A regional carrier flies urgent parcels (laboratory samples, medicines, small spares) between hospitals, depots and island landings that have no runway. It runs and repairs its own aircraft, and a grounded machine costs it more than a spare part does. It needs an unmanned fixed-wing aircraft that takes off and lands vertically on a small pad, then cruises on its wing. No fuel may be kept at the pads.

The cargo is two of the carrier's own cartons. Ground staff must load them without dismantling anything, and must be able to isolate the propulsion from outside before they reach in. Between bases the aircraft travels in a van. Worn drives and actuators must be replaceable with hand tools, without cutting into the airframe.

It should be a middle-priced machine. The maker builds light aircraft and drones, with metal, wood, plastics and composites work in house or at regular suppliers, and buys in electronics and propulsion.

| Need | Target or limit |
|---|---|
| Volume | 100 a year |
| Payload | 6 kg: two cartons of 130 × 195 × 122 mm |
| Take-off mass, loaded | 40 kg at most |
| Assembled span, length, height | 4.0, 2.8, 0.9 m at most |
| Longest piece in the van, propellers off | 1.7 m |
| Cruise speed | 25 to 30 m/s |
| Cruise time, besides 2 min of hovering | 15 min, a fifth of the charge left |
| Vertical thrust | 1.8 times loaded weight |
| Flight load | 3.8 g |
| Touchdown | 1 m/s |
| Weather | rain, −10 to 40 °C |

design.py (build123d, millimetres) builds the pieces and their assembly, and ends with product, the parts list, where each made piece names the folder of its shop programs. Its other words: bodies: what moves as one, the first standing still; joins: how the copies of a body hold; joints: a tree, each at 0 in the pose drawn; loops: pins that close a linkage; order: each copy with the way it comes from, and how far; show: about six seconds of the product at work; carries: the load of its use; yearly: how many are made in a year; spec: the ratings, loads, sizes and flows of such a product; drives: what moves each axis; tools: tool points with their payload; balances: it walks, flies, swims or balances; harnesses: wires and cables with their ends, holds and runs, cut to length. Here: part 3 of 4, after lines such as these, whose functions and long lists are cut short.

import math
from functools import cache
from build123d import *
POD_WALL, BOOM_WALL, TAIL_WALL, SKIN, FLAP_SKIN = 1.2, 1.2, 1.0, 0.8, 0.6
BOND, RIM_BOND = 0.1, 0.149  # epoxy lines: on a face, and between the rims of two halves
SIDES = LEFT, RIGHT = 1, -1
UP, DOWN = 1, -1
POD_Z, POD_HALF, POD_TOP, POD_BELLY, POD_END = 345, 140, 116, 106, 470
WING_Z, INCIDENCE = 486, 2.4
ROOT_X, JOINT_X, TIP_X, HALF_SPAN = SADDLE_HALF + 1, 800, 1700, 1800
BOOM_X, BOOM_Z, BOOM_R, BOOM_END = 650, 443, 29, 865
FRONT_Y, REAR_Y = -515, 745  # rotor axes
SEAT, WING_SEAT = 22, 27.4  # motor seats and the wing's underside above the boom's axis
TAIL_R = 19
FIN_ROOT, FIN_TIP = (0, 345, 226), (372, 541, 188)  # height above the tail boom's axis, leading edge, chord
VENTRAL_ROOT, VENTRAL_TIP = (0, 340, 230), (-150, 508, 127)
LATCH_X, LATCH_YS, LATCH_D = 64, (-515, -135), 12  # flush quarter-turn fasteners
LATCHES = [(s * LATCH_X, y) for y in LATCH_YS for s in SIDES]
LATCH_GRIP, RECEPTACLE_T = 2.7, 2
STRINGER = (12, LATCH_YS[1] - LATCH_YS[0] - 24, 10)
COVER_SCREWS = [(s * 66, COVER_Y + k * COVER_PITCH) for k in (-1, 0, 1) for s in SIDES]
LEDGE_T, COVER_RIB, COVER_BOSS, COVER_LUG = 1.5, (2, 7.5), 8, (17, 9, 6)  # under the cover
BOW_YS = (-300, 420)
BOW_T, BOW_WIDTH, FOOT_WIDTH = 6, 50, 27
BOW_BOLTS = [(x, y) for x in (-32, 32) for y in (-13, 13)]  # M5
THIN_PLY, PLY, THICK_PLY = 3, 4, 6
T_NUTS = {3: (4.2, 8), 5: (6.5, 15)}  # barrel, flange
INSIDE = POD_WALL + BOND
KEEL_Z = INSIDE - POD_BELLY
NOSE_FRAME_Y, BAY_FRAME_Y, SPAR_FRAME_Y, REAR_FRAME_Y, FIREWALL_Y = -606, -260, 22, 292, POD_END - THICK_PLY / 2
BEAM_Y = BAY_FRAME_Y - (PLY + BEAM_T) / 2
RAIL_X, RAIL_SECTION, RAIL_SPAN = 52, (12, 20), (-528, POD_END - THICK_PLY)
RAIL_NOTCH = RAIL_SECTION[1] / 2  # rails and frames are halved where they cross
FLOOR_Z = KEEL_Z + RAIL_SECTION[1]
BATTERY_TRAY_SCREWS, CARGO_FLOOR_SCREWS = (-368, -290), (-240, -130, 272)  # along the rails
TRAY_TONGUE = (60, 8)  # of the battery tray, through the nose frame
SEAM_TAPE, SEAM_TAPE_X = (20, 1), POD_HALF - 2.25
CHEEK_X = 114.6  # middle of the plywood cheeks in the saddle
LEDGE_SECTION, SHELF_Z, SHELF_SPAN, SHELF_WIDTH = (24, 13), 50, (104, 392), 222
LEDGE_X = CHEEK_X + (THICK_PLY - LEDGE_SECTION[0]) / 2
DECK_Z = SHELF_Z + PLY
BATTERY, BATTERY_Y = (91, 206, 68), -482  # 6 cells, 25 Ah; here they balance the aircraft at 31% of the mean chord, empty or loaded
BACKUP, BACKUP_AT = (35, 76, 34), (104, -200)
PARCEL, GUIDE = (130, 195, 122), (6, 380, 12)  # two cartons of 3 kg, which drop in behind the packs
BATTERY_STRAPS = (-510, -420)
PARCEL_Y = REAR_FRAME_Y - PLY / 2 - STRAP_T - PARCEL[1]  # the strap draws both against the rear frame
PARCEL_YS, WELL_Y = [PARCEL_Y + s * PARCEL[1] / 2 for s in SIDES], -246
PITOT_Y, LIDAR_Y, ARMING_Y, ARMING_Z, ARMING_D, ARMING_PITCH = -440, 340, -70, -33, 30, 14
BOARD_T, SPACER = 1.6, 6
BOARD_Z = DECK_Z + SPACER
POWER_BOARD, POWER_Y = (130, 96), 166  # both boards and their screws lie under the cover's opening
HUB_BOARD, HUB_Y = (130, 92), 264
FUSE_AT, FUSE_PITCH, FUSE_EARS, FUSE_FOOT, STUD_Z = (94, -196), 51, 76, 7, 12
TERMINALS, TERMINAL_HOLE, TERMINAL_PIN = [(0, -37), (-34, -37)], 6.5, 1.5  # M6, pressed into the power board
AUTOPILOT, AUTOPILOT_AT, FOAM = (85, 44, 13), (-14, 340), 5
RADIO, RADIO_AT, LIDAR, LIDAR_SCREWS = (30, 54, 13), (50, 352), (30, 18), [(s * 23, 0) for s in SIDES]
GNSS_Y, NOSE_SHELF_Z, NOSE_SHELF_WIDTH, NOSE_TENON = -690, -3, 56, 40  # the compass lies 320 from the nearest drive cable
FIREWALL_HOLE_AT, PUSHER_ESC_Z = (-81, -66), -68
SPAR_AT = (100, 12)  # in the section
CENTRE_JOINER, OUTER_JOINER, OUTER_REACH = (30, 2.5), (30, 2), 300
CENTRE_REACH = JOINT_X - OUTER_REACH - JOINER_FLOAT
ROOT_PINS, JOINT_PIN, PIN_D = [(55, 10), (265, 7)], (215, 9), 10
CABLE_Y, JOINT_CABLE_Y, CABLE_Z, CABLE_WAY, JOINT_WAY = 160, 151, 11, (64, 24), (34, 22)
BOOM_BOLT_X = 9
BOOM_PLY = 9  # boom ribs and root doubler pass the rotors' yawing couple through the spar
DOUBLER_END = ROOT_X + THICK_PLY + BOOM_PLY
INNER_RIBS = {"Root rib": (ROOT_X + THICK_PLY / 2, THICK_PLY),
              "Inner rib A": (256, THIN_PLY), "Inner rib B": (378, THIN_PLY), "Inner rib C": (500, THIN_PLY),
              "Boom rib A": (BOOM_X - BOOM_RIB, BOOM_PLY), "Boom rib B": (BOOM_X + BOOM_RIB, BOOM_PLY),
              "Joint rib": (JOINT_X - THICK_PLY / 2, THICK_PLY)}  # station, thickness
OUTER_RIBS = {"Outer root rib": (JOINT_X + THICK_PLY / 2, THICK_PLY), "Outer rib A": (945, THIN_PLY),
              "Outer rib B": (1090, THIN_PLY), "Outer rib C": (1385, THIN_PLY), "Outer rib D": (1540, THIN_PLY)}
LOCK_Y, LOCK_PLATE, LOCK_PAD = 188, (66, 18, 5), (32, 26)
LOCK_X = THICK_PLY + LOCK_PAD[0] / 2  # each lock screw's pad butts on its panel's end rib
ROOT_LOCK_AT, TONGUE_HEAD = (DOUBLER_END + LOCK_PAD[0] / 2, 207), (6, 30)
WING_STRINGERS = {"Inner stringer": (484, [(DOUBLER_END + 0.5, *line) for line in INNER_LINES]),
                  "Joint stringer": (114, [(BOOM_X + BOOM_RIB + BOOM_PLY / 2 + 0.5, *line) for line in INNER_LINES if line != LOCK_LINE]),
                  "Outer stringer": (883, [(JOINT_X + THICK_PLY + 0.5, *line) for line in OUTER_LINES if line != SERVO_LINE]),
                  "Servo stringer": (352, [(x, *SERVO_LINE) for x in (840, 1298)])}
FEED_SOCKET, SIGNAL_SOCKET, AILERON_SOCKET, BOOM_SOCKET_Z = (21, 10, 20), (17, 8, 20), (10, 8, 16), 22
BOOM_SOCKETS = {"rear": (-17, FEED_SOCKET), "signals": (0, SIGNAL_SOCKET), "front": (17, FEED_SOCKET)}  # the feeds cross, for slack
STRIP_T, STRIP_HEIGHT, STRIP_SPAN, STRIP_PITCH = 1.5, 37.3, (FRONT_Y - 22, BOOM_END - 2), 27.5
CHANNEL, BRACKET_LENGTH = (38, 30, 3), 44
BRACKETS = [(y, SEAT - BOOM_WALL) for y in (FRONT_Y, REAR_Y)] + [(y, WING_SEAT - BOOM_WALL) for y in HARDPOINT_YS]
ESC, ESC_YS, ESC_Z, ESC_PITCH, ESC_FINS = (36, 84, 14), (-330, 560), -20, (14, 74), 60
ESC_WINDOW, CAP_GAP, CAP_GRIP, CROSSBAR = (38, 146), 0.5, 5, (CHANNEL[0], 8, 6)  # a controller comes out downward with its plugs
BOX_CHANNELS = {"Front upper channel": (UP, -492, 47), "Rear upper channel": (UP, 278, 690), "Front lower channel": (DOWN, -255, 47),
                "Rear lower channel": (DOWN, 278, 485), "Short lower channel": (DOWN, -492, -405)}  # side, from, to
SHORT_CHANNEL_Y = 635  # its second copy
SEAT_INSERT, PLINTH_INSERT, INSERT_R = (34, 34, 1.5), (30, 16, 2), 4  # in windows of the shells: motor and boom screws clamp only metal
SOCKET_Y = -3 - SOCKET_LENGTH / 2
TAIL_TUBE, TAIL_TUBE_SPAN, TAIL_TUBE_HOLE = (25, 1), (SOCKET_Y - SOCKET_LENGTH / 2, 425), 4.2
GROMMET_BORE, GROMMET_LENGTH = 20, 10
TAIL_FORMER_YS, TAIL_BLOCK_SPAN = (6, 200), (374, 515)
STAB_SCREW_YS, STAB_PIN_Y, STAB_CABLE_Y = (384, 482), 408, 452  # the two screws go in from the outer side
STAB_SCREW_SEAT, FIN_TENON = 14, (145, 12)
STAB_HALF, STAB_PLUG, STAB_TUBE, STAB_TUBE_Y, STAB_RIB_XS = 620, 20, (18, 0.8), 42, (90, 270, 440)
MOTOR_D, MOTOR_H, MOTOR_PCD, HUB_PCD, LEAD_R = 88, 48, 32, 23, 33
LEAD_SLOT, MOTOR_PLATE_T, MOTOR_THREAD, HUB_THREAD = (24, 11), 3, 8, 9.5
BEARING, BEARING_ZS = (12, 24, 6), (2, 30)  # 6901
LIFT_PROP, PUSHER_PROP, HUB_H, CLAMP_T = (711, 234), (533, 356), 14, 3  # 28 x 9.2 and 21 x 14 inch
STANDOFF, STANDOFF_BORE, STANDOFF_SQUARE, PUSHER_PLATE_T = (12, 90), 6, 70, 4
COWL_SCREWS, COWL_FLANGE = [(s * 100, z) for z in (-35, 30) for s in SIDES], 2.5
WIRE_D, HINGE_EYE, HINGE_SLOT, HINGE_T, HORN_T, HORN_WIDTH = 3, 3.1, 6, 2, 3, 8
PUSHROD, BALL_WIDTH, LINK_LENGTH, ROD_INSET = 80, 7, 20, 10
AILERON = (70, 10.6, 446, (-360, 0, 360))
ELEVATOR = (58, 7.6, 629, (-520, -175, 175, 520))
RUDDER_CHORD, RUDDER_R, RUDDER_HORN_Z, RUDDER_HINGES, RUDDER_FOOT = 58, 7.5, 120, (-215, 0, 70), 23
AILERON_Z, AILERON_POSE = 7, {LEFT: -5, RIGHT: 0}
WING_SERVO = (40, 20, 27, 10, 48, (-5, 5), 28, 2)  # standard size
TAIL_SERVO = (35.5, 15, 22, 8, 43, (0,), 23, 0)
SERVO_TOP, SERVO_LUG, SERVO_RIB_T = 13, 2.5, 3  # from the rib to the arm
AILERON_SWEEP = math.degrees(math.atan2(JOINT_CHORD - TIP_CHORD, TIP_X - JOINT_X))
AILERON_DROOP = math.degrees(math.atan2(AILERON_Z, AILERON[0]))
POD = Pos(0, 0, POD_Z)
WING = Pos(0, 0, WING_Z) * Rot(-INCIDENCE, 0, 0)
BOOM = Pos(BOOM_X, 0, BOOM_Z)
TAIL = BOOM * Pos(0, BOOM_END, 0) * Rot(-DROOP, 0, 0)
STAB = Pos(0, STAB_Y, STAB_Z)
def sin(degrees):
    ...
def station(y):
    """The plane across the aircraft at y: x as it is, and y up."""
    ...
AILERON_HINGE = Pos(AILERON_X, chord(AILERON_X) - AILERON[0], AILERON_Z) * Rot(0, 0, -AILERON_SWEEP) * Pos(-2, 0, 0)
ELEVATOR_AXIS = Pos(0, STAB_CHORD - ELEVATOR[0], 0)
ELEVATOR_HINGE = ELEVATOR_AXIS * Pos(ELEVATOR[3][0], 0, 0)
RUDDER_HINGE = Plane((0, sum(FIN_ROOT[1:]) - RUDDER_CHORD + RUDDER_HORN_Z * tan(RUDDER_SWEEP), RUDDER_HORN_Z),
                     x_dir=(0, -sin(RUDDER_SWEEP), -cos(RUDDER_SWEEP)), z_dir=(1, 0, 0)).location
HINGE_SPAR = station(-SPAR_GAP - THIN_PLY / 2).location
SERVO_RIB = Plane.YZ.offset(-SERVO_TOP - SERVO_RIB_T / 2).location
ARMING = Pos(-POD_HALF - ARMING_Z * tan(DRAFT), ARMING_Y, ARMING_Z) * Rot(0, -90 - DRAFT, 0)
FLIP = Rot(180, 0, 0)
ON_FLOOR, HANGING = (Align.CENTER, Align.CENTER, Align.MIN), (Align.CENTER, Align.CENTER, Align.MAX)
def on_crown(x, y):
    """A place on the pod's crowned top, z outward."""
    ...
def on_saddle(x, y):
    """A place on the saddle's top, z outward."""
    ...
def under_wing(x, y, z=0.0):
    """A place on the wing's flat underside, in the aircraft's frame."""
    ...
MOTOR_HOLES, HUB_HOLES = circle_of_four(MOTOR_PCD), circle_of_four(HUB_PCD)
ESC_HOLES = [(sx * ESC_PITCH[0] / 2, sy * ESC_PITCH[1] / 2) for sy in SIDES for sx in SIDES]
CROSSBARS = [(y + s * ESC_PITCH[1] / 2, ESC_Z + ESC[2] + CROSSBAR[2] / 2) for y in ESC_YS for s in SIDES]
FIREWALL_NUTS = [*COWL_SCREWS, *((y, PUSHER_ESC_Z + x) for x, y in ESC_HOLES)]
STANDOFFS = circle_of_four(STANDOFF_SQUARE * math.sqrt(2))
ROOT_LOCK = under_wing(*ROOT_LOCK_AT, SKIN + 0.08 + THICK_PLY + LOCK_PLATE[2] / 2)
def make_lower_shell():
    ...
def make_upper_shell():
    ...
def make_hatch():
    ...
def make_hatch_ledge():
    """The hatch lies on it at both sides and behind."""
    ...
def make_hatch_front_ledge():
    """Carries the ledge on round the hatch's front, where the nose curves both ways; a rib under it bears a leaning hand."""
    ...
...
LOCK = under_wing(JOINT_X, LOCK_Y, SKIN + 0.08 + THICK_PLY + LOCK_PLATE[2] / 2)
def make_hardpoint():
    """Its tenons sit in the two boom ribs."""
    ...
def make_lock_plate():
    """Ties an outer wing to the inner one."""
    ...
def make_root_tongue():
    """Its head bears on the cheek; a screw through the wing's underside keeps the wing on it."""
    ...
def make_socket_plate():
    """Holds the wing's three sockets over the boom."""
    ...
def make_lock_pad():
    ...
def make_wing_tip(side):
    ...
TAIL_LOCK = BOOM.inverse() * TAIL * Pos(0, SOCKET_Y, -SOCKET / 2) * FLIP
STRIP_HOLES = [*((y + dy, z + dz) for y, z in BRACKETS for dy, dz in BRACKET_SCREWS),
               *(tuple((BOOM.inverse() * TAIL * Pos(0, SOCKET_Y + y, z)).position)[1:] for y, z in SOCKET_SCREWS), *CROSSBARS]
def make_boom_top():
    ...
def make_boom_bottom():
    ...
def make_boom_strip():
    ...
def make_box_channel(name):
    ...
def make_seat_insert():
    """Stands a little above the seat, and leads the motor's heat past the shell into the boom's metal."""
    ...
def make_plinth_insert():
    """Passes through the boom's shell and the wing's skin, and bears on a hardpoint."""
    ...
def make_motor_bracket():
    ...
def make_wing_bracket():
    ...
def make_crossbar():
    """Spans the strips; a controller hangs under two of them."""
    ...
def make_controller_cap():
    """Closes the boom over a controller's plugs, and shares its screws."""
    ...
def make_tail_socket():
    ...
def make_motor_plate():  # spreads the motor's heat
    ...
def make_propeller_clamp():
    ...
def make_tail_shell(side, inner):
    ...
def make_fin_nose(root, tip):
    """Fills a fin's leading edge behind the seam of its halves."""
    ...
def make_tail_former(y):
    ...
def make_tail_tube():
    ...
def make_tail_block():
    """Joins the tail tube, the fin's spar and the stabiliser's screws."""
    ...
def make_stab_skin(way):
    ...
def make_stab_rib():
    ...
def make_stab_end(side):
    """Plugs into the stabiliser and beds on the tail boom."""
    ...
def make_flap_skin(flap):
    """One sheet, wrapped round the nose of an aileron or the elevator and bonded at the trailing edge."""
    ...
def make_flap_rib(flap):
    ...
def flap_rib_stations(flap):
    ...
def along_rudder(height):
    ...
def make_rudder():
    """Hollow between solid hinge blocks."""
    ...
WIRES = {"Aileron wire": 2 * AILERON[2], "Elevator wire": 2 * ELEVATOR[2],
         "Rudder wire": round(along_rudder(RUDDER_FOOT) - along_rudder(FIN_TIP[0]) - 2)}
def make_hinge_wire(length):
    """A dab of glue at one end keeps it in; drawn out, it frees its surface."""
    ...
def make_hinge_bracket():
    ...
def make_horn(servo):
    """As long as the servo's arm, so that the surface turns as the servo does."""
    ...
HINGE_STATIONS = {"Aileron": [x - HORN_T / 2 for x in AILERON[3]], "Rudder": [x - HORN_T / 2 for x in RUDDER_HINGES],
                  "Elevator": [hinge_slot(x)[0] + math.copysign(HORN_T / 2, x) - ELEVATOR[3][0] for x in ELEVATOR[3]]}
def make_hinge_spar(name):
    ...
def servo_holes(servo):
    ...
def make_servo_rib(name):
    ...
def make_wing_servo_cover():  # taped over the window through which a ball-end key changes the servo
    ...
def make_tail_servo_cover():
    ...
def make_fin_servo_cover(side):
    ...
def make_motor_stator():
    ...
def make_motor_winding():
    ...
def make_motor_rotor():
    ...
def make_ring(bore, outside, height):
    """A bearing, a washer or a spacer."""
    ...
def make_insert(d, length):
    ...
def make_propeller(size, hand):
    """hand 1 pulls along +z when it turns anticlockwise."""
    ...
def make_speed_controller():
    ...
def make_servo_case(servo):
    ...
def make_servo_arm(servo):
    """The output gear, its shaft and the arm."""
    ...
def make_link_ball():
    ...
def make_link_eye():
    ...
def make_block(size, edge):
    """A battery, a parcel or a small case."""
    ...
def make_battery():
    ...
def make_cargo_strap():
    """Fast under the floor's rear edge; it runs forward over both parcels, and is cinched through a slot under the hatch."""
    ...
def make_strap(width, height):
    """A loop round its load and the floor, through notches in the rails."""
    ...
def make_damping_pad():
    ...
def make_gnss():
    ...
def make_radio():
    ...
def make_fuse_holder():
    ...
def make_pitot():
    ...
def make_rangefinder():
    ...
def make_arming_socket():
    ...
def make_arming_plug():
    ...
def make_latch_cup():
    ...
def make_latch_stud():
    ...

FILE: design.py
def make_latch_receptacle():
    with BuildPart() as receptacle:
        with BuildSketch(Plane.XY.offset(-LATCH_GRIP)):
            with Locations((5, 0)):
                RectangleRounded(30, 20, 4)
            Circle(2.7, mode=Mode.SUBTRACT)
            Rectangle(11, 2.6, mode=Mode.SUBTRACT)
        extrude(amount=-RECEPTACLE_T)
    return receptacle.part


HEADS = {"ISO4762": {3: (5.5, 3, 2.5), 4: (7, 4, 3), 5: (8.5, 5, 4)},
         "ISO7380": {3: (5.7, 1.65, 2), 5: (9.5, 2.75, 3)}}  # across, high, key


def make_screw(name):
    kind, size = name.split()
    d, length = map(float, size.lstrip("M").split("x"))
    across_head, high, key = HEADS[kind][d]
    with BuildPart() as screw:
        Cylinder(across_head / 2, high, align=ON_FLOOR)
        if kind != "ISO4762":
            chamfer(screw.edges().sort_by(Axis.Z)[-1], 0.7 * high)
        Cylinder(d / 2, length, align=HANGING)
        with BuildSketch(Plane.XY.offset(high)):
            RegularPolygon(key / 2, 6, major_radius=False)
        extrude(amount=-0.55 * high, mode=Mode.SUBTRACT)
    return screw.part


def make_wood_screw():
    with BuildPart() as screw:
        Cone(1.5, 3, 1.5, align=HANGING)
        Cylinder(1.5, 16, align=HANGING)
        with PolarLocations(0, 2, angular_range=180):
            Box(3.2, 0.7, 2, mode=Mode.SUBTRACT)
    return screw.part


def make_thin_nut():
    with BuildPart() as nut:
        with BuildSketch():
            RegularPolygon(5.5 / 2, 6, major_radius=False)
        extrude(amount=1.5)
        Hole(1.5)  # M3
    return nut.part


def make_anchor_nut():
    with BuildPart() as nut:
        Box(20, 10, 1, align=HANGING)
        Cylinder(3, 4, align=HANGING)
        Hole(1.5)  # M3
    return nut.part


def make_t_nut(d, ply=THICK_PLY):
    with BuildPart() as nut:
        Cylinder(T_NUTS[d][1] / 2, 1.3, align=ON_FLOOR)
        Cylinder(T_NUTS[d][0] / 2, ply - 0.5, align=HANGING)
        Hole(d / 2)
    return nut.part


def make_tube_grommet():
    """Keeps the servo leads off the tail tube's edge; its rim passes through the socket."""
    with BuildPart() as grommet:
        Cylinder(TAIL_TUBE[0] / 2 - TAIL_TUBE[1], GROMMET_LENGTH, align=ON_FLOOR)
        Cylinder(TAIL_TUBE[0] / 2 - 0.2, 1.5, align=HANGING)
        Hole(GROMMET_BORE / 2)
        fillet(grommet.edges().group_by(Axis.Z)[0], 1)
    return grommet.part


def make_pin(d, length, align):
    with BuildPart() as pin:
        Cylinder(d / 2, length, align=align)
    return pin.part


# ================================================================ places
# Machine screws carry a nylon locking patch: liquid threadlocker would craze the polycarbonate
FASTENERS = {"Bow bolt": "ISO7380 M5x16", "Rangefinder screw": "ISO7380 M3x8", "Boom bolt": "ISO4762 M5x16",
             "Pusher bolt": "ISO4762 M5x100", "Lock screw": "ISO7380 M5x12", "Tail lock screw": "ISO4762 M4x35",
             "Stabiliser screw": "ISO4762 M4x40", "Motor screw": "ISO4762 M4x14", "Pusher motor screw": "ISO4762 M4x10",
             "Propeller screw": "ISO4762 M4x25", "Strip screw": "ISO7380 M3x5", "Cover screw": "ISO7380 M3x12",
             "Link screw": "ISO4762 M3x10", "Servo screw": "ISO4762 M3x6",
             "Board screw": "ISO4762 M3x12", "Cowl screw": "ISO7380 M3x10", "Controller screw": "ISO7380 M3x25",
             "Pusher controller screw": "ISO7380 M3x20"}
SPANWISE = Plane.YZ.location  # turns a flat piece into a rib, and an axis along the span
HINGES = {"Aileron": WING * AILERON_HINGE, "Elevator": STAB * ELEVATOR_HINGE, "Rudder": TAIL * RUDDER_HINGE}
SERVOS = {"Aileron": WING_SERVO, "Elevator": TAIL_SERVO, "Rudder": TAIL_SERVO}
WING_SERVO_COVER = (under_wing(*tuple((HINGES["Aileron"] * Pos(HORN_T / 2, -PUSHROD, -14)).position)[:2], -BOND - SKIN / 2)
                    * Rot(0, -AILERON_SWEEP * sin(INCIDENCE), -AILERON_SWEEP))
PUSHER = POD * Plane((0, POD_END + STANDOFF[1] + PUSHER_PLATE_T, 0), x_dir=(0, 0, -1), z_dir=(0, 1, 0)).location
ROTORS = {**{f"{end} {side} rotor": Pos(s * BOOM_X, y, BOOM_Z + SEAT - BOOM_WALL + SEAT_INSERT[2] + MOTOR_PLATE_T)
             for side, s in (("left", LEFT), ("right", RIGHT)) for end, y in (("front", FRONT_Y), ("rear", REAR_Y))},
          "pusher": PUSHER}
MOTORS = list(ROTORS.values())
PUSHER_ESC = POD * Plane((0, POD_END + ESC[2], PUSHER_ESC_Z), x_dir=(0, 0, -1), z_dir=(0, -1, 0)).location
DECK = POD * Pos(0, 0, DECK_Z)
FUSE = POD * Pos(-FUSE_AT[0], FUSE_AT[1], SHELF_Z) * Rot(0, 0, 90)
GNSS = POD * Pos(0, GNSS_Y, NOSE_SHELF_Z + PLY / 2) * Rot(0, 0, 180)
RANGEFINDER = POD * Pos(0, LIDAR_Y, -POD_BELLY)


def opposite(place, own):
    """The same place on the other side of the aircraft, for a piece that is symmetric along its own x, y or z."""
    plane = Plane(place)
    origin, x, z = (Vector(-v.X, v.Y, v.Z) for v in (plane.origin, plane.x_dir, plane.z_dir))
    return Plane(origin, x_dir=-x if own == "x" else x, z_dir=-z if own == "z" else z).location


def both(places, piece, own="z"):
    """Copies on the left side, then the same on the right."""
    places = places if isinstance(places, list) else [places]
    return [place * piece for place in places + [opposite(p, own) for p in places]]


def pose(name, side):
    return AILERON_POSE[side] if name == "Aileron" else 0


def at_hinge(name, side, place=Pos(), own="z"):
    drawn = RIGHT if name == "Elevator" else LEFT
    return HINGES[name] * place if side == drawn else opposite(HINGES[name] * place, own)


def linkage(name, side):
    """The places of one servo's linkage."""
    *_, arm, height = SERVOS[name]
    turn, servo = Rot(pose(name, side), 0, 0), Pos(-SERVO_TOP, -PUSHROD, height)
    rear = (turn * Pos(HORN_T + BALL_WIDTH / 2, 0, -arm)).position
    front = rear + Vector(0, -PUSHROD, height)
    eyes = [Plane(a, x_dir=b - a, z_dir=(1, 0, 0)).location for a, b in ((front, rear), (rear, front))]
    places = {"case": ([servo * SPANWISE], "y"), "arm": ([servo * turn * SPANWISE], "x"), "horn": ([turn * Pos(HORN_T / 2, 0, 0) * SPANWISE], "z"),
              "eye": (eyes, "y"), "rod": ([Plane(front + (rear - front).normalized() * ROD_INSET, z_dir=front - rear).location], "y"),
              "screw": ([servo * SPANWISE * Pos(x, y, SERVO_LUG) for x, y in servo_holes(SERVOS[name])], "y")}
    return {key: [at_hinge(name, side, p, own) for p in group] for key, (group, own) in places.items()}


def linked(key, names=tuple(HINGES)):
    return [place for name in names for side in SIDES for place in linkage(name, side)[key]]


def on_ailerons(places, own):
    return [at_hinge("Aileron", s, Rot(AILERON_POSE[s] - AILERON_DROOP, 0, 0) * p, own) for s in SIDES for p in places]


def ribs(name):
    return both(WING * Pos({**INNER_RIBS, **OUTER_RIBS}[name][0], 0, 0) * SPANWISE, make_rib(name))


def wing_stringers(name):
    return both([WING * stringer_place(*row) for row in WING_STRINGERS[name][1]], make_wing_stringer(name), "y")

def box_channels(name, *more):
    way, front, _ = BOX_CHANNELS[name]
    return both([BOOM * Pos(0, y, way * STRIP_HEIGHT / 2) * Rot(0, 180 * (way == UP), 0) for y in (front, *more)], make_box_channel(name), "x")


def in_section(x, at):
    return WING * Pos(x, *at) * SPANWISE


if __name__ == "__main__":
    screw = {name: make_screw(size) for name, size in FASTENERS.items()}
    tube = {name: make_tube(*sizes) for name, sizes in TUBES.items()}
    bow, gear_pad, stringer = make_landing_bow(), make_gear_pad(), make_stringer()
    bow_nut, board_nut, firewall_nut, link_nut = make_t_nut(5), make_t_nut(3, PLY), make_t_nut(3), make_thin_nut()
    latch_cup, latch_stud, receptacle, anchor_nut = make_latch_cup(), make_latch_stud(), make_latch_receptacle(), make_anchor_nut()
    battery, battery_strap, parcel = make_battery(), make_strap(2 * BATTERY[0], BATTERY[2]), make_block(PARCEL, 1)
    spacer, standoff, floor_screw, cover_insert = make_ring(3.2, 6, SPACER), make_standoff(), make_wood_screw(), make_insert(3, 4)
    stator, winding, rotor, bearing = make_motor_stator(), make_motor_winding(), make_motor_rotor(), make_ring(*BEARING)
    clockwise, anticlockwise, clamp = make_propeller(LIFT_PROP, -1), make_propeller(LIFT_PROP, 1), make_propeller_clamp()
    esc, bracket, stab_rib = make_speed_controller(), make_hinge_bracket(), make_stab_rib()
    aileron_skin, aileron_rib = make_flap_skin(AILERON), make_flap_rib(AILERON)
    elevator_skin, elevator_rib = make_flap_skin(ELEVATOR), make_flap_rib(ELEVATOR)
    wing_servo, wing_arm, wing_horn = make_servo_case(WING_SERVO), make_servo_arm(WING_SERVO), make_horn(WING_SERVO)
    tail_servo, tail_arm, tail_horn = make_servo_case(TAIL_SERVO), make_servo_arm(TAIL_SERVO), make_horn(TAIL_SERVO)
    ball, eye, pushrod = make_link_ball(), make_link_eye(), make_pin(3, PUSHROD - 2 * ROD_INSET, HANGING)
    in_tail = ("Elevator", "Rudder")
    assembly = Compound(children=[
        POD * make_lower_shell(),  # Lower shell-1
        POD * make_upper_shell(),  # Upper shell-1
        POD * make_hatch(),  # Hatch-1
        POD * make_hatch_ledge(),  # Hatch ledge-1
        POD * make_hatch_front_ledge(),  # Hatch front ledge-1
        *[POD * on_crown(x, sum(LATCH_YS) / 2) * Pos(0, 0, -depth - STRINGER[2] / 2) * stringer for x, depth in STRINGERS],  # Stringer
        *[POD * on_crown(*p) * latch_cup for p in LATCHES],  # Latch cup
        *[POD * on_crown(*p) * latch_stud for p in LATCHES],  # Latch stud
        *[POD * on_crown(x, y) * Rot(0, 0, 180 * (x < 0)) * receptacle for x, y in LATCHES],  # Latch receptacle
        POD * make_cover(),  # Top cover-1
        POD * make_cover_ledge(),  # Cover ledge-1
        POD * make_cover_gasket(),  # Cover gasket-1
        *[POD * on_saddle(*p) * Pos(0, 0, -COVER_BOSS) * cover_insert for p in COVER_SCREWS],  # Cover insert
        *[POD * on_saddle(*p) * screw["Cover screw"] for p in COVER_SCREWS],  # Cover screw
        POD * station(NOSE_FRAME_Y).location * make_nose_frame(),  # Nose frame-1
        POD * Pos(0, 0, NOSE_SHELF_Z) * make_nose_shelf(),  # Nose shelf-1
        POD * station(BAY_FRAME_Y).location * make_bay_frame(),  # Bay frame-1
        POD * station(BEAM_Y).location * make_gear_beam(),  # Gear beam-1
        *both(POD * Pos(0, 0, SHELF_Z - PLY / 2), make_side_shelf()),  # Side shelf
        POD * station(SPAR_FRAME_Y).location * make_spar_frame(),  # Spar frame-1
        POD * station(REAR_FRAME_Y).location * make_rear_frame(),  # Rear frame-1
        POD * station(FIREWALL_Y).location * make_firewall(),  # Firewall-1
        *both(POD * Pos(CHEEK_X, 0, 0) * SPANWISE, make_cheek()),  # Cheek
        *both(POD * Pos(RAIL_X, 0, KEEL_Z + RAIL_NOTCH), make_rail(), "x"),  # Floor rail
        POD * Pos(LEDGE_X, 0, SHELF_Z - LEDGE_SECTION[1] / 2) * make_shelf_ledge(),  # Tray ledge-1
        POD * Pos(-LEDGE_X, 0, SHELF_Z - LEDGE_SECTION[1] / 2) * make_shelf_ledge(),  # Tray ledge-2
        *both(POD * Pos(SEAM_TAPE_X, sum(RAIL_SPAN) / 2, 0) * SPANWISE, make_seam_tape()),  # Seam tape
        POD * Pos(0, 0, FLOOR_Z + PLY / 2) * make_battery_tray(),  # Battery tray-1
        POD * Pos(0, 0, FLOOR_Z + PLY / 2) * make_cargo_floor(),  # Cargo floor-1
        POD * Pos(0, 0, SHELF_Z + PLY / 2) * make_avionics_tray(),  # Avionics tray-1
        *[POD * Pos(0, 0, FLOOR_Z + PLY / 2) * Pos(p) * floor_screw for p in floor_screws(BATTERY_TRAY_SCREWS + CARGO_FLOOR_SCREWS)],  # Floor screw
        *both(POD * Pos((PARCEL[0] + GUIDE[0]) / 2 + 1, PARCEL_Y, FLOOR_Z + PLY + GUIDE[2] / 2), make_cargo_guide(), "x"),  # Cargo guide
        *[POD * Pos(0, y, POD_WALL - POD_BELLY + THICK_PLY / 2) * gear_pad for y in BOW_YS],  # Gear pad
        *[POD * Pos(x, y + dy, POD_WALL - POD_BELLY + THICK_PLY) * bow_nut for y in BOW_YS for x, dy in BOW_BOLTS],  # Bow nut
        *[POD * Pos(0, y, -POD_BELLY - BOW_T) * bow for y in BOW_YS],  # Landing bow
        *[POD * Pos(x, y + dy, -POD_BELLY - BOW_T) * FLIP * screw["Bow bolt"] for y in BOW_YS for x, dy in BOW_BOLTS],  # Bow bolt
        *[POD * Pos(x, POD_END - THICK_PLY, z) * Rot(90, 0, 0) * firewall_nut for x, z in FIREWALL_NUTS],  # Firewall nut
        POD * make_cowl(),  # Cowl-1
        *[POD * Pos(x, POD_END + COWL_FLANGE, z) * Rot(-90, 0, 0) * screw["Cowl screw"] for x, z in COWL_SCREWS],  # Cowl screw
        # supply, avionics and cargo
        *[POD * Pos(s * BATTERY[0] / 2, BATTERY_Y, FLOOR_Z + PLY) * battery for s in SIDES],  # Battery
        *[POD * Pos(0, y, FLOOR_Z + PLY) * battery_strap for y in BATTERY_STRAPS],  # Battery strap
        *[POD * Pos(0, y, FLOOR_Z + PLY) * parcel for y in PARCEL_YS],  # Parcel
        POD * Pos(0, PARCEL_Y, FLOOR_Z + PLY) * make_cargo_strap(),  # Cargo strap-1
        POD * Pos(*BACKUP_AT, SHELF_Z) * make_block(BACKUP, 2),  # Backup battery-1
        POD * Pos(*BACKUP_AT, SHELF_Z) * make_strap(BACKUP[0], BACKUP[2]),  # Backup strap-1
        POD * ARMING * make_arming_socket(),  # Arming socket-1
        POD * ARMING * make_arming_plug(),  # Arming plug-1
        FUSE * make_fuse_holder(),  # Main fuse-1
        POD * Pos(0, POWER_Y, BOARD_Z) * make_board(POWER_BOARD, TERMINALS),  # Power board-1
        POD * Pos(0, HUB_Y, BOARD_Z) * make_board(HUB_BOARD),  # Servo board-1
        *[DECK * Pos(*p, -PLY) * FLIP * board_nut for p in SHELF_NUTS],  # Board nut
        *[POD * Pos(-x, y, SHELF_Z - PLY) * FLIP * board_nut for x, y in FUSE_NUTS],  # Board nut
        *[DECK * Pos(p) * spacer for p in SHELF_NUTS],  # Board spacer
        *[DECK * Pos(*p, SPACER + BOARD_T) * screw["Board screw"] for p in SHELF_NUTS],  # Board screw
        *[POD * Pos(-x, y, SHELF_Z + FUSE_FOOT) * screw["Board screw"] for x, y in FUSE_NUTS],  # Board screw
        DECK * Pos(*AUTOPILOT_AT, FOAM / 2) * make_damping_pad(),  # Damping pad-1
        DECK * Pos(*AUTOPILOT_AT, FOAM) * make_block(AUTOPILOT, 5),  # Flight controller-1
        GNSS * make_gnss(),  # Satellite receiver-1
        DECK * Pos(RADIO_AT) * make_radio(),  # Radio-1
        POD * Pos(0, PITOT_Y, -POD_BELLY) * make_pitot(),  # Pitot-1
        RANGEFINDER * make_rangefinder(),  # Rangefinder-1
        *[RANGEFINDER * Pos(*p, INSIDE) * Rot(0, 0, 90) * FLIP * anchor_nut for p in LIDAR_SCREWS],  # Anchor nut
        *[RANGEFINDER * Pos(*p, -2) * FLIP * screw["Rangefinder screw"] for p in LIDAR_SCREWS],  # Rangefinder screw
        # wing
        in_section(0.5 - ROOT_X, SPAR_AT) * tube["Wing sleeve"],  # Wing sleeve-1
        in_section(-CENTRE_REACH, SPAR_AT) * make_joiner(*JOINERS["Centre joiner"]),  # Centre joiner-1
        *both([in_section(CHEEK_X - THICK_PLY / 2, p) for p in ROOT_PINS], make_root_bush(), "y"),  # Root bush
        *both(ROOT_LOCK, make_root_tongue()),  # Root tongue
        *both([*(in_section(DOUBLER_END, p) * FLIP for p in ROOT_PINS), in_section(JOINT_X + THICK_PLY, JOINT_PIN) * FLIP], make_incidence_pin(), "y"),  # Incidence pin
        WING * make_inner_skin(LEFT, UP),  # Left inner top skin-1
        WING * make_inner_skin(LEFT, DOWN),  # Left inner bottom skin-1
        WING * make_inner_skin(RIGHT, UP),  # Right inner top skin-1
        WING * make_inner_skin(RIGHT, DOWN),  # Right inner bottom skin-1
        *both(in_section(ROOT_X + 0.5, SPAR_AT), tube["Inner spar"], "y"),  # Inner spar
        *ribs("Root rib"),  # Root rib
        *both(WING * Pos(ROOT_X + THICK_PLY + BOOM_PLY / 2, 0, 0) * SPANWISE, make_root_doubler()),  # Root doubler
        *ribs("Inner rib A"),  # Inner rib A
        *ribs("Inner rib B"),  # Inner rib B
        *ribs("Inner rib C"),  # Inner rib C
        *ribs("Boom rib A"),  # Boom rib A
        *ribs("Boom rib B"),  # Boom rib B
        *ribs("Joint rib"),  # Joint rib
        WING * WEBS["Rear spar"][0] * make_wing_web("Rear spar", LEFT),  # Left rear spar-1
        opposite(WING * WEBS["Rear spar"][0], "x") * make_wing_web("Rear spar", RIGHT),  # Right rear spar-1
        *wing_stringers("Inner stringer"),  # Inner stringer
        *wing_stringers("Joint stringer"),  # Joint stringer
        WING * make_nose_strip("inner", LEFT),  # Left inner nose strip-1
        WING * make_nose_strip("inner", RIGHT),  # Right inner nose strip-1
        *both(under_wing(BOOM_X, CABLE_Y, SKIN + 0.06 + PLY / 2), make_socket_plate(), "x"),  # Socket plate
        *both([BOOM * Pos(0, CABLE_Y + BOOM_SOCKETS[end][0], BOOM_SOCKET_Z) for end in ("front", "rear")], make_block(FEED_SOCKET, 2), "x"),  # Feed socket
        *both(BOOM * Pos(0, CABLE_Y, BOOM_SOCKET_Z), make_block(SIGNAL_SOCKET, 0.5), "x"),  # Signal socket
        *both(in_section(JOINT_X - AILERON_SOCKET[2], (JOINT_CABLE_Y, CABLE_Z)), make_block(AILERON_SOCKET, 0.5), "y"),  # Aileron socket
        *both(HARDPOINTS, make_hardpoint(), "x"),  # Hardpoint
        WING * make_outer_skin(LEFT, UP),  # Left outer top skin-1
        WING * make_outer_skin(LEFT, DOWN),  # Left outer bottom skin-1
        WING * make_outer_skin(RIGHT, UP),  # Right outer top skin-1
        WING * make_outer_skin(RIGHT, DOWN),  # Right outer bottom skin-1
        *both(in_section(JOINT_X, SPAR_AT), tube["Outer spar"], "y"),  # Outer spar
        *both(in_section(JOINT_X - OUTER_REACH, SPAR_AT), make_joiner(*JOINERS["Outer joiner"]), "y"),  # Outer joiner
        *ribs("Outer root rib"),  # Outer root rib
        *ribs("Outer rib A"),  # Outer rib A
        *ribs("Outer rib B"),  # Outer rib B
        *ribs("Outer rib C"),  # Outer rib C
        *ribs("Outer rib D"),  # Outer rib D
        *wing_stringers("Outer stringer"),  # Outer stringer
        *wing_stringers("Servo stringer"),  # Servo stringer
        WING * make_nose_strip("outer", LEFT),  # Left outer nose strip-1
        WING * make_nose_strip("outer", RIGHT),  # Right outer nose strip-1
        *both(LOCK, make_lock_plate(), "x"),  # Lock plate
        *both([p * Pos(0, 0, -(LOCK_PLATE[2] + THICK_PLY) / 2) for p in (LOCK * Pos(-LOCK_X, 0), LOCK * Pos(LOCK_X, 0), ROOT_LOCK)], make_lock_pad(), "x"),  # Lock pad
        *both([under_wing(*p) * FLIP for p in ((JOINT_X - LOCK_X, LOCK_Y), (JOINT_X + LOCK_X, LOCK_Y), ROOT_LOCK_AT)], screw["Lock screw"], "x"),  # Lock screw
        WING * make_wing_tip(LEFT),  # Left wing tip-1
        WING * make_wing_tip(RIGHT),  # Right wing tip-1
        # booms
        *both(BOOM, make_boom_top(), "x"),  # Boom top shell
        *both(BOOM, make_boom_bottom(), "x"),  # Boom bottom shell
        *both([BOOM * Pos(s * (CHANNEL[0] + STRIP_T) / 2, 0, 0) * SPANWISE for s in SIDES], make_boom_strip()),  # Boom strip
        *both([BOOM * Pos(s * (CHANNEL[0] / 2 + STRIP_T), *p) * Rot(0, s * 90, 0) for s in SIDES for p in STRIP_HOLES], screw["Strip screw"], "y"),  # Strip screw
        *both([BOOM * Pos(0, *p) for p in BRACKETS[:2]], make_motor_bracket(), "x"),  # Motor bracket
        *both([BOOM * Pos(0, *p) for p in BRACKETS[2:]], make_wing_bracket(), "x"),  # Wing bracket
        *both([BOOM * Pos(0, y, z + SEAT_INSERT[2] / 2) for y, z in BRACKETS[:2]], make_seat_insert(), "x"),  # Seat insert
        *both([BOOM * Pos(0, y, z + BOND / 2 + PLINTH_INSERT[2] / 2) for y, z in BRACKETS[2:]], make_plinth_insert(), "x"),  # Plinth insert
        *box_channels("Front upper channel"),  # Front upper channel
        *box_channels("Rear upper channel"),  # Rear upper channel
        *box_channels("Front lower channel"),  # Front lower channel
        *box_channels("Rear lower channel"),  # Rear lower channel
        *box_channels("Short lower channel", SHORT_CHANNEL_Y),  # Short lower channel
        *both([BOOM * Pos(s * BOOM_BOLT_X, y, z - CHANNEL[2]) * FLIP for y, z in BRACKETS[2:] for s in SIDES], screw["Boom bolt"], "x"),  # Boom bolt
        *both(TAIL * Pos(0, SOCKET_Y), make_tail_socket(), "x"),  # Tail socket
        *both(BOOM * TAIL_LOCK, screw["Tail lock screw"], "x"),  # Tail lock screw
        # drives
        *both([BOOM * Pos(0, y, ESC_Z) for y in ESC_YS], esc, "x"),  # Speed controller
        PUSHER_ESC * esc,  # Speed controller-5
        *both([BOOM * Pos(0, *p) for p in CROSSBARS], make_crossbar(), "x"),  # Crossbar
        *both([BOOM * Pos(0, y) * Rot(0, 0, a) for y in ESC_YS for a in (0, 180)], make_controller_cap(), "x"),  # Controller cap
        *both([BOOM * Pos(x, y + dy, ESC_Z - CAP_GRIP) * FLIP for y in ESC_YS for x, dy in ESC_HOLES], screw["Controller screw"], "x"),  # Controller screw
        *[PUSHER_ESC * Pos(p) * FLIP * screw["Pusher controller screw"] for p in ESC_HOLES],  # Pusher controller screw
        *both([m * Pos(0, 0, -MOTOR_PLATE_T / 2) for m in MOTORS[:2]], make_motor_plate(), "x"),  # Motor plate
        *[m * Pos(*p, -MOTOR_PLATE_T - SEAT_INSERT[2] - CHANNEL[2]) * FLIP * screw["Motor screw"] for m in MOTORS[:4] for p in MOTOR_HOLES],  # Motor screw
        *[m * stator for m in MOTORS],  # Motor stator
        *[m * winding for m in MOTORS],  # Motor winding
        *[m * Pos(0, 0, z) * bearing for m in MOTORS for z in BEARING_ZS],  # Motor bearing
        *[m * rotor for m in MOTORS],  # Motor rotor
        *[m * Pos(0, 0, MOTOR_H) * clockwise for m in (MOTORS[0], MOTORS[3])],  # Clockwise propeller
        *[m * Pos(0, 0, MOTOR_H) * anticlockwise for m in MOTORS[1:3]],  # Anticlockwise propeller
        PUSHER * Pos(0, 0, MOTOR_H + HUB_H) * FLIP * make_propeller(PUSHER_PROP, 1),  # Pusher propeller-1
        *[m * Pos(0, 0, MOTOR_H + HUB_H + CLAMP_T / 2) * clamp for m in MOTORS],  # Propeller clamp
        *[m * Pos(*p, MOTOR_H + HUB_H + CLAMP_T) * screw["Propeller screw"] for m in MOTORS for p in HUB_HOLES],  # Propeller screw
        PUSHER * Pos(0, 0, -PUSHER_PLATE_T / 2) * make_pusher_plate(),  # Pusher plate-1
        *[PUSHER * Pos(*p, -PUSHER_PLATE_T) * FLIP * screw["Pusher motor screw"] for p in MOTOR_HOLES],  # Pusher motor screw
        *[PUSHER * Pos(*p, -PUSHER_PLATE_T) * FLIP * standoff for p in STANDOFFS],  # Standoff
        *[PUSHER * Pos(*p, -PUSHER_PLATE_T - STANDOFF[1] - THICK_PLY) * FLIP * bow_nut for p in STANDOFFS],  # Pusher nut
        *[PUSHER * Pos(p) * screw["Pusher bolt"] for p in STANDOFFS],  # Pusher bolt
        # tail
        TAIL * make_tail_shell(LEFT, True),  # Left tail inner shell-1
        TAIL * make_tail_shell(LEFT, False),  # Left tail outer shell-1
        opposite(TAIL, "x") * make_tail_shell(RIGHT, True),  # Right tail inner shell-1
        opposite(TAIL, "x") * make_tail_shell(RIGHT, False),  # Right tail outer shell-1
        *both(TAIL, make_tail_tube(), "x"),  # Tail tube
        *both(TAIL * Pos(0, TAIL_TUBE_SPAN[0]) * Rot(-90, 0, 0), make_tube_grommet(), "x"),  # Tube grommet
        *both(TAIL * station(TAIL_FORMER_YS[0]).location, make_tail_former(TAIL_FORMER_YS[0])),  # Front tail former
        *both(TAIL * station(TAIL_FORMER_YS[1]).location, make_tail_former(TAIL_FORMER_YS[1])),  # Rear tail former
        *both(TAIL, make_tail_block(), "x"),  # Tail block
        *both(TAIL, make_fin_nose(FIN_ROOT, FIN_TIP), "x"),  # Fin nose
        *both(TAIL, make_fin_nose(VENTRAL_ROOT, VENTRAL_TIP), "x"),  # Ventral nose
        STAB * make_nose_strip("stabiliser"),  # Stabiliser nose strip-1
        STAB * make_stab_skin(UP),  # Stabiliser top skin-1
        STAB * make_stab_skin(DOWN),  # Stabiliser bottom skin-1
        STAB * Pos(5 - STAB_HALF, STAB_TUBE_Y, 0) * SPANWISE * tube["Stabiliser spar"],  # Stabiliser spar-1
        *both([STAB * Pos(x, 0, 0) * SPANWISE for x in STAB_RIB_XS], stab_rib),  # Stabiliser rib
        STAB * make_stab_end(LEFT),  # Left stabiliser end-1
        STAB * make_stab_end(RIGHT),  # Right stabiliser end-1
        *both([TAIL * Pos(-TAIL_R - 0.3, y, 0) * SPANWISE for y in STAB_SCREW_YS], make_insert(4, 8), "y"),  # Stabiliser insert
        *both([TAIL * Pos(STAB_SCREW_SEAT, y, 0) * SPANWISE for y in STAB_SCREW_YS], screw["Stabiliser screw"], "y"),  # Stabiliser screw
        *both(TAIL * Pos(-TAIL_R - 10, STAB_PIN_Y, 0) * SPANWISE, make_pin(8, 16, ON_FLOOR), "y"),  # Stabiliser pin
        # control surfaces
        HINGES["Aileron"] * HINGE_SPAR * make_wing_web("Aileron hinge spar", LEFT),  # Left aileron hinge spar-1
        opposite(HINGES["Aileron"] * HINGE_SPAR, "x") * make_wing_web("Aileron hinge spar", RIGHT),  # Right aileron hinge spar-1
        HINGES["Elevator"] * HINGE_SPAR * make_hinge_spar("Elevator"),  # Elevator hinge spar-1
        *both(HINGES["Rudder"] * HINGE_SPAR, make_hinge_spar("Rudder")),  # Rudder hinge spar
        *both([HINGES["Aileron"] * Pos(x, 0, 0) * SPANWISE for x in HINGE_STATIONS["Aileron"]], bracket),  # Hinge bracket
        *both([HINGES["Rudder"] * Pos(x, 0, 0) * SPANWISE for x in HINGE_STATIONS["Rudder"]], bracket),  # Hinge bracket
        *[HINGES["Elevator"] * Pos(x, 0, 0) * SPANWISE * bracket for x in HINGE_STATIONS["Elevator"]],  # Hinge bracket
        *[p * aileron_skin for p in on_ailerons([Pos()], "x")],  # Aileron skin
        *[p * aileron_rib for p in on_ailerons([Pos(x, 0, 0) * SPANWISE for x in flap_rib_stations(AILERON)], "z")],  # Aileron rib
        *both(HINGES["Aileron"] * SPANWISE, make_hinge_wire(WIRES["Aileron wire"])),  # Aileron wire
        STAB * ELEVATOR_AXIS * elevator_skin,  # Elevator skin-1
        *[STAB * ELEVATOR_AXIS * Pos(x, 0, 0) * SPANWISE * elevator_rib for x in flap_rib_stations(ELEVATOR)],  # Elevator rib
        STAB * ELEVATOR_AXIS * SPANWISE * make_hinge_wire(WIRES["Elevator wire"]),  # Elevator wire-1
        *both(TAIL, make_rudder(), "x"),  # Rudder
        *both(HINGES["Rudder"] * Pos(along_rudder((FIN_TIP[0] + RUDDER_FOOT) / 2), 0, 0) * SPANWISE, make_hinge_wire(WIRES["Rudder wire"])),  # Rudder wire
        *both(HINGES["Aileron"] * SERVO_RIB, make_servo_rib("Aileron")),  # Aileron servo rib
        *both(at_hinge("Elevator", LEFT, SERVO_RIB), make_servo_rib("Elevator")),  # Elevator servo rib
        *both(HINGES["Rudder"] * SERVO_RIB, make_servo_rib("Rudder")),  # Rudder servo rib
        *both(WING_SERVO_COVER, make_wing_servo_cover(), "x"),  # Wing servo cover
        *both(STAB * Pos(ELEVATOR[3][-1] - HORN_T / 2, 0, 0), make_tail_servo_cover(), "x"),  # Tail servo cover
        TAIL * make_fin_servo_cover(LEFT),  # Left fin servo cover-1
        opposite(TAIL, "x") * make_fin_servo_cover(RIGHT),  # Right fin servo cover-1
        *[p * wing_servo for p in linked("case", ["Aileron"])],  # Wing servo
        *[p * wing_arm for p in linked("arm", ["Aileron"])],  # Wing servo arm
        *[p * wing_horn for p in linked("horn", ["Aileron"])],  # Wing horn
        *[p * tail_servo for p in linked("case", in_tail)],  # Tail servo
        *[p * tail_arm for p in linked("arm", in_tail)],  # Tail servo arm
        *[p * tail_horn for p in linked("horn", in_tail)],  # Tail horn
        *[p * screw["Servo screw"] for p in linked("screw")],  # Servo screw
        *[p * ball for p in linked("eye")],  # Link ball
        *[p * eye for p in linked("eye")],  # Link eye
        *[p * Pos(0, 0, BALL_WIDTH / 2) * screw["Link screw"] for p in linked("eye")],  # Link screw
        *[p * Pos(LINK_LENGTH, 0, 0) * SPANWISE * link_nut for p in linked("eye")],  # Link nut
        *[p * pushrod for p in linked("rod")],  # Pushrod
    ])


# ================================================================ product
WHITE, SILVER = "#e6ebf2 paint", "aluminium"
ALU, ALU_HARD, GLASS = "aluminium 6061-T6", "aluminium 7075-T6", "phenolic laminate"
ALU_SHEET = "aluminium 5052-H32"
NAMES = {LEFT: "Left", RIGHT: "Right"}

MADE = {
    ("PC", WHITE): ["Lower shell", "Upper shell", "Hatch", "Hatch ledge",
                    "Wing servo cover", "Tail servo cover", "Boom top shell", "Boom bottom shell",
                    "Stabiliser top skin", "Stabiliser bottom skin", "Aileron skin", "Elevator skin",
                    *(f"{side} {panel} {face} skin" for side in NAMES.values() for panel in ("inner", "outer") for face in ("top", "bottom")),
                    *(f"{side} tail {face} shell" for side in NAMES.values() for face in ("inner", "outer"))],
    ("PC", "white plastic"): ["Seam tape", "Stabiliser nose strip",
                              *(f"{side} {panel} nose strip" for side in NAMES.values() for panel in ("inner", "outer"))],
    ("PA12", WHITE): ["Cowl", "Rudder", "Controller cap", "Top cover", "Cover ledge", "Hatch front ledge",
                      *(f"{side} {piece}" for side in NAMES.values() for piece in ("wing tip", "stabiliser end", "fin servo cover"))],
    ("PA12", "grey plastic"): ["Tail block", "Fin nose", "Ventral nose"],
    ("plywood", "plywood"): ["Nose frame", "Bay frame", "Spar frame", "Rear frame", "Firewall", "Cheek", "Battery tray", "Cargo floor",
                             "Avionics tray", "Gear pad", *INNER_RIBS, *OUTER_RIBS, "Root doubler", "Socket plate", "Lock pad", "Front tail former",
                             "Rear tail former", "Stabiliser rib", "Aileron rib", "Elevator rib", "Elevator hinge spar", "Rudder hinge spar",
                             "Nose shelf", "Side shelf", *(f"{side} {web.lower()}" for side in NAMES.values() for web in WEBS)],
    ("spruce", "spruce"): ["Floor rail", "Tray ledge", "Stringer", "Cargo guide", *WING_STRINGERS],
    (GLASS, "#c9d3b4 plastic"): ["Hinge bracket"],
    (ALU_HARD, WHITE): ["Landing bow"],
    (ALU, SILVER): ["Root bush", "Incidence pin", "Hardpoint", "Lock plate", "Motor bracket", "Wing bracket", "Tail socket", "Motor plate",
                    "Propeller clamp", "Pusher plate", "Standoff", "Crossbar", "Wing horn", "Tail horn",
                    "Root tongue", "Seat insert", "Plinth insert", *(f"{name} servo rib" for name in HINGES)],
    (ALU_SHEET, SILVER): [*BOX_CHANNELS],
    (ALU_HARD, SILVER): [*TUBES, *JOINERS, "Tail tube", "Boom strip", "Gear beam", *WIRES],
    ("foam", "black foam"): ["Damping pad"],
    ("foam", "grey foam"): ["Cover gasket"],
    ("FR4", "green plastic"): ["Power board", "Servo board"],
}


def tapped(d, holes, start, end):
    """Threads of a bought unit along its z axis."""
    return [{"male": False, "d": d, "pitch": PITCH[d], "from": [*p, start], "to": [*p, end]} for p in holes]


def bought(name, finish, grams, material="ABS", **more):
    return {"bought": name, "finish": finish, "grams": grams, "material": material, **more}


PITCH = {3: 0.5, 4: 0.7, 5: 0.8}
MOTOR = "brushless outrunner motor 88 x 48, 180 rpm/V, 50 V 4000 W peak"
SERVO_NAMES = {"Wing": "brushless servo 40 x 20, 7.4 V, 3 N m, with arm", "Tail": "brushless servo 35 x 15, 7.4 V, 2.4 N m, with arm"}
LATCH, LINK = "flush quarter-turn fastener, stud in its spring cup", "M3 ball link"
BOUGHT = {
    **{name: {"bought": size, "finish": "stainless steel"} for name, size in FASTENERS.items()},
    "Floor screw": {"bought": "WOOD 3x16"}, "Cover insert": {"bought": "INSERT M3x4"},
    "Link nut": {"bought": "ISO4035 M3"}, "Stabiliser insert": {"bought": "INSERT M4x8"},
    "Stabiliser pin": {"bought": "ISO2338 8x16"}, "Pushrod": {"bought": f"ROD M3x{PUSHROD - 2 * ROD_INSET}"},
    "Anchor nut": bought("bond-on anchor nut M3", "zinc steel", 2, "mild steel S235", threads=tapped(3, [(0, 0)], 0, -4)),
    "Board nut": bought("pronged T-nut M3", "zinc steel", 0.6, "mild steel S235", threads=tapped(3, [(0, 0)], 1.3, -3.5)),
    "Firewall nut": bought("pronged T-nut M3, long", "zinc steel", 0.7, "mild steel S235", threads=tapped(3, [(0, 0)], 1.3, -5.5)),
    "Bow nut": bought("pronged T-nut M5", "zinc steel", 3, "mild steel S235", threads=tapped(5, [(0, 0)], 1.3, -5.5)),
    "Pusher nut": bought("pronged T-nut M5", "zinc steel", 3, "mild steel S235", threads=tapped(5, [(0, 0)], 1.3, -5.5)),
    "Motor stator": bought(MOTOR, SILVER, 250, ALU, threads=tapped(4, MOTOR_HOLES, 0, MOTOR_THREAD)),
    "Motor winding": bought(MOTOR, "copper", 160, "copper"),
    "Motor bearing": bought(MOTOR, "steel", 10, "bearing steel 100Cr6"),
    "Motor rotor": bought(MOTOR, SILVER, 220, ALU, threads=tapped(4, HUB_HOLES, MOTOR_H, MOTOR_H - HUB_THREAD)),
    "Clockwise propeller": bought("carbon propeller 28 x 9.2 CW", "light grey paint", 110, "carbon fibre"),
    "Anticlockwise propeller": bought("carbon propeller 28 x 9.2 CCW", "light grey paint", 110, "carbon fibre"),
    "Pusher propeller": bought("carbon propeller 21 x 14", "light grey paint", 90, "carbon fibre"),
    "Speed controller": bought("sensorless speed controller 12S 120 A with heat sink", "dark grey paint", 85, ALU),
    "Wing servo": bought(SERVO_NAMES["Wing"], "black plastic", 64),
    "Wing servo arm": bought(SERVO_NAMES["Wing"], SILVER, 6, ALU, threads=tapped(3, [(0, -WING_SERVO[6])], SERVO_TOP + HORN_T, SERVO_TOP)),
    "Tail servo": bought(SERVO_NAMES["Tail"], "black plastic", 40),
    "Tail servo arm": bought(SERVO_NAMES["Tail"], SILVER, 5, ALU, threads=tapped(3, [(0, -TAIL_SERVO[6])], SERVO_TOP + HORN_T, SERVO_TOP)),
    "Link ball": bought(LINK, "brass", 1, "brass C360"),
    "Link eye": bought(LINK, "light grey plastic", 1, "PA6", threads=[
        {"male": False, "d": 3, "pitch": PITCH[3], "from": [LINK_LENGTH, 0, 0], "to": [LINK_LENGTH - 12, 0, 0]}]),
    "Latch cup": bought(LATCH, WHITE, 1, ALU), "Latch stud": bought(LATCH, WHITE, 2, "stainless steel 304"),
    "Latch receptacle": bought("quarter-turn receptacle, bond-on", SILVER, 3, ALU),
    "Battery": bought("lithium polymer flight pack 6S 22.2 V 25 Ah 15C with cell monitor and thermistor", "#27354f plastic", 2700),
    "Battery strap": bought("hook-and-loop cinch strap 20 x 650", "black fabric", 12, "fabric"),
    "Cargo strap": bought("hook-and-loop cinch strap 20 x 900", "black fabric", 15, "fabric"),
    "Backup battery": bought("lithium polymer pack 6S 22.2 V 1.1 Ah, protected at 10 A, with thermistor", "#27354f plastic", 180),
    "Backup strap": bought("hook-and-loop cinch strap 20 x 200", "black fabric", 4, "fabric"),
    "Feed socket": bought("XT90 socket with solder cups, 45 A, 90 A peak", "yellow plastic", 8, "PA6"),
    "Signal socket": bought("Micro-Fit panel socket, 10-way", "black plastic", 2.5, "PA6"),
    "Aileron socket": bought("Micro-Fit panel socket, 3-way", "black plastic", 1, "PA6"),
    "Parcel": bought("parcel carton, empty", "#b98f5c paint", 90, "card", prop=True),
    "Arming socket": bought("anti-spark panel socket 60 V 250 A", "black plastic", 45, "PA6"),
    "Arming plug": bought("anti-spark loop plug 60 V 250 A", "red plastic", 40, "PA6"),
    "Main fuse": bought("bolt-down fuse 58 V 200 A slow, in its holder", "black plastic", 60, "PA6"),
    "Tube grommet": bought("nylon cable grommet for a 25 x 1 tube", "black plastic", 1.5, "PA6"),
    "Board spacer": bought("nylon spacer 3.2 x 6 x 6", "white plastic", 0.2, "PA6"),
    "Flight controller": bought("flight controller 5 V 2.5 W with inertial sensors and barometer", "orange plastic", 60),
    "Satellite receiver": bought("GNSS receiver 5 V, CAN, with compass, buzzer and safety switch", "black plastic", 35),
    "Radio": bought("command and telemetry radio 5 V 1 W with aerial", "dark grey plastic", 35),
    "Pitot": bought("pitot-static probe with airspeed sensor 5 V", SILVER, 18, ALU),
    "Rangefinder": bought("laser rangefinder 5 V 1 W", "black plastic", 22),
}

# ---------------------------------------------------------------- joins and order of assembly
X, Y, Z = Vector(1, 0, 0), Vector(0, 1, 0), Vector(0, 0, 1)
TAPE = "glue"  # double-sided tape, which is peeled off for service
LOOPED = "glue"  # a strap is not stuck, but looped through two slots of its floor and cinched
PRONGS = "press"
HEAT_SET = "press"  # a knurled insert is melted in
PLUGGED = "press"  # sprung contacts hold the plug, and a hand pulls it


def copies(piece, first, last=None):
    return [f"{piece}-{k}" for k in range(first, (last or first) + 1)]


def of(piece, side, count=1, before=0):
    """A piece's copies on one side, where each side has count of them."""
    first = before + (side == RIGHT) * count + 1
    return copies(piece, first, first + count - 1)


def one(piece, side):
    return of(piece, side)[0]


def put(names, way=None, travel=0):
    step = {"put": [names] if isinstance(names, str) else list(names)}
    return {**step, "from": list(way), "travel": travel} if way else step


def group(name, *steps):
    return {"group": name, "steps": list(steps)}


def joined(kind, hosts, guests):
    hosts, guests = ([v] if isinstance(v, str) else v for v in (hosts, guests))
    return [[guest, host, kind] for host in hosts for guest in guests]


def hinge_ways(name, side):
    """Along the hinge from the servo to the ball links, and aft."""
    frame = Plane(at_hinge(name, side))
    return frame.x_dir, frame.y_dir


def control(name, side):
    """The copies of one servo's linkage."""
    k, size = list(HINGES).index(name), "Wing" if name == "Aileron" else "Tail"
    parts = {key: of(f"{size} {key}", side, 1, 2 * (name == "Rudder"))[0] for key in ("servo", "servo arm", "horn")}
    return {**parts, **{key: of(f"Link {key}", side, 2, 4 * k) for key in ("ball", "eye", "screw", "nut")},
            "rod": of("Pushrod", side, 1, 2 * k)[0], "rib": one(f"{name} servo rib", side),
            "servo screws": of("Servo screw", side, 2, 4 + 4 * k) if k else of("Servo screw", side, 4),
            "name": f"{NAMES[side]} {name}".lower()}


def servo_steps(name, side):
    c, (along, _) = control(name, side), hinge_ways(name, side)
    return group(f"{c['name']} servo", put(c["rib"]), put([c["servo"], c["servo arm"]], along, 50), put(c["servo screws"], along, 30))


def pushrod_steps(name, side):
    c, (along, _) = control(name, side), hinge_ways(name, side)
    forward = Plane(linkage(name, side)["rod"][0]).z_dir
    return [group(f"{c['name']} pushrod", put(c["rod"]), *(put(nut, forward * way, 30) for nut, way in zip(c["nut"], SIDES)),
                  *(put([c["eye"][k], c["ball"][k]], forward * way, 30) for k, way in enumerate(SIDES))),
            put(f"@{c['name']} pushrod", -side * X if name == "Rudder" else -Z, 40), put(c["screw"], along, 20)]


def flap_steps(name, flap, skin, rib_copies, horns, along, aft):
    """The ribs slide into the skin from one end, the farthest first; a horn goes in through its hinge slot."""
    return group(name, put(skin), *(put(rib, along, flap[2] - x + 10) for x, rib in sorted(zip(flap_rib_stations(flap), rib_copies))),
                 put(horns, -aft, 50))


def stringer_steps(names, side, way):
    """One skin's stringers, each laid into its notches."""
    steps = []
    for name in names:
        rows = WING_STRINGERS[name][1]
        for copy, row in zip(of(name, side, len(rows)), rows):
            out = Plane(WING * stringer_place(*row)).z_dir
            steps += [put(copy, Vector(side * out.X, out.Y, out.Z), 20)] * (row[1] == way)
    return steps, [step["put"][0] for step in steps]


def motor(k):
    return [f"Motor stator-{k}", f"Motor winding-{k}", *copies("Motor bearing", 2 * k - 1, 2 * k), f"Motor rotor-{k}"]


def four(piece, k):
    return copies(piece, 4 * k - 3, 4 * k)


def fuselage():
    shells, frames = ["Lower shell-1", "Upper shell-1"], ["Bay frame-1", "Spar frame-1", "Rear frame-1"]
    lips = ["Hatch ledge-1", "Hatch front ledge-1", "Cover ledge-1"]
    lugs = [(on_saddle(*p) * Pos(0, 0, -COVER_BOSS - COVER_LUG[2] / 2)).position.Y for p in COVER_SCREWS[::2]]
    rails, cheeks, ledges, tapes, shelves, guides = (copies(p, 1, 2) for p in ("Floor rail", "Cheek", "Tray ledge", "Seam tape", "Side shelf", "Cargo guide"))
    joins = [*joined("glue", shells, [*frames, "Nose frame-1", "Firewall-1", *tapes]), *joined("glue", *shells),
             *joined("glue", shells[0], [*rails, *copies("Gear pad", 1, 2), *copies("Anchor nut", 1, 2), "Pitot-1", "Arming socket-1"]),
             *joined("glue", shells[1], [*cheeks, *lips, *shelves]), *joined("glue", rails, [*frames, "Firewall-1", *copies("Gear pad", 1, 2)]),
             *joined("glue", [shells[0], frames[0], *rails, "Gear pad-1"], "Gear beam-1"), *joined("glue", frames[0], shelves),
             *joined("glue", [shells[0], "Nose frame-1"], "Nose shelf-1"), *joined(TAPE, "Nose shelf-1", "Satellite receiver-1"),
             *joined("glue", cheeks, [*frames[1:], "Wing sleeve-1"]), *joined("glue", ledges, ["Rear frame-1", "Firewall-1", "Avionics tray-1"]),
             *(j for s in SIDES for j in joined("glue", one("Cheek", s), [one("Tray ledge", s), one("Root tongue", s), *of("Root bush", s, 2)])),
             *(j for k in (1, 2) for j in joined(PRONGS, f"Gear pad-{k}", four("Bow nut", k))), *joined("glue", "Cargo floor-1", guides),
             *joined(PRONGS, "Avionics tray-1", copies("Board nut", 1, 8)), *joined(PRONGS, shelves[1], copies("Board nut", 9, 10)),
             *joined("glue", lips[0], [*four("Latch receptacle", 1), *copies("Stringer", 3, 4)]),
             *joined(HEAT_SET, lips[2], copies("Cover insert", 1, 6)), *joined("glue", lips[2], "Cover gasket-1"),
             *joined(TAPE, "Avionics tray-1", ["Damping pad-1", "Radio-1"]), *joined(TAPE, "Damping pad-1", "Flight controller-1"),
             *joined(PRONGS, "Firewall-1", [*copies("Firewall nut", 1, 8), *four("Pusher nut", 1)])]
    steps = [put(shells[0]), put(rails, Z, 150), put(copies("Gear pad", 1, 2), Z, 150), put(copies("Bow nut", 1, 8), Z, 150),
             put(copies("Landing bow", 1, 2), -Z, 40), put(copies("Bow bolt", 1, 8), -Z, 40), put("Pitot-1", -Z, 40),
             put(copies("Anchor nut", 1, 2), Z, 150), put("Arming socket-1", -Plane(ARMING).z_dir, 40),
             group("nose frame", put("Nose frame-1"), put("Nose shelf-1", -Y, 20)), put("@nose frame", Z, 250),
             put(frames[:2], Z, 250), put("Gear beam-1", Z, 250), put("Cargo floor-1", Y, 750), put(guides, Y, 580), put(frames[2], Z, 300),
             {"put": ["Battery tray-1"], "path": [[0, TRAY_TONGUE[1] + 0.5, 0], [0, 0, 250]]},
             put(copies("Floor screw", 1, 10), Z, 250), put(tapes, Y, 1010), put(ledges, Y, 460), put(cheeks, Z, 150),
             *(put(of("Root bush", s, 2), -s * X, 20) for s in SIDES), put(shelves, Z, 100), put(copies("Board nut", 9, 10), -Z, 20),
             group("avionics tray", put("Avionics tray-1"), put(copies("Board nut", 1, 8), -Z, 20)), put("@avionics tray", Y, 420),
             put("Main fuse-1", Z, 100), put(copies("Board screw", 9, 10), Z, 100),
             group("firewall", put("Firewall-1"), put([*copies("Firewall nut", 1, 8), *four("Pusher nut", 1)], -Y, 20)), put("@firewall", Y, 40),
             group("cover ledge", put(lips[2]), *(put(f"Cover insert-{k}", Plane(on_saddle(*p)).z_dir, 20) for k, p in enumerate(COVER_SCREWS, 1))),
             group("upper shell", put(shells[1]), *(put(lip, -Z, 200) for lip in (*lips[:2], "@cover ledge")),
                   put(four("Latch receptacle", 1), -Z, 200), put(copies("Stringer", 3, 4), -Z, 200)),
             put("@upper shell", Z, 200), *({"put": [one("Root tongue", s)], "path": [[-s * ROOT_X, 0, 0], [0, 0, 80]]} for s in SIDES),
             put("Wing sleeve-1", X, 270), put("Cover gasket-1", Z, 30),
             # The pod is now bonded shut: what follows goes in, and comes out again, through its openings
             put(copies("Board spacer", 1, 8), Z, 150),
             *({"put": [board], "path": [[0, 0, 30], [0, (lugs[k] + lugs[k + 1]) / 2 - y, 0], [0, 0, 120]]}
               for k, (board, y) in enumerate((("Power board-1", POWER_Y), ("Servo board-1", HUB_Y)))),
             put(copies("Board screw", 1, 8), Z, 150), put("Damping pad-1", Z, 150),
             {"put": ["Radio-1"], "path": [[0, 0, 30], [-RADIO_AT[0], -45, 0], [0, 0, 100]]}, put("Flight controller-1", Z, 150),
             {"put": ["Satellite receiver-1"], "path": [[0, 0, 30], [0, 160, 0], [0, 0, 120]]},
             put("Rangefinder-1", -Z, 40), put(copies("Rangefinder screw", 1, 2), -Z, 30),
             put("Speed controller-5", Y, 30), put(four("Pusher controller screw", 1), Y, 40),
             group("pusher motor", put("Pusher plate-1"), put(motor(5), Y, 30), put(four("Pusher motor screw", 1), -Y, 30)),
             put(four("Standoff", 1), Y, 30), put("@pusher motor", Y, 30), put(four("Pusher bolt", 1), Y, 130)]
    return joins, steps
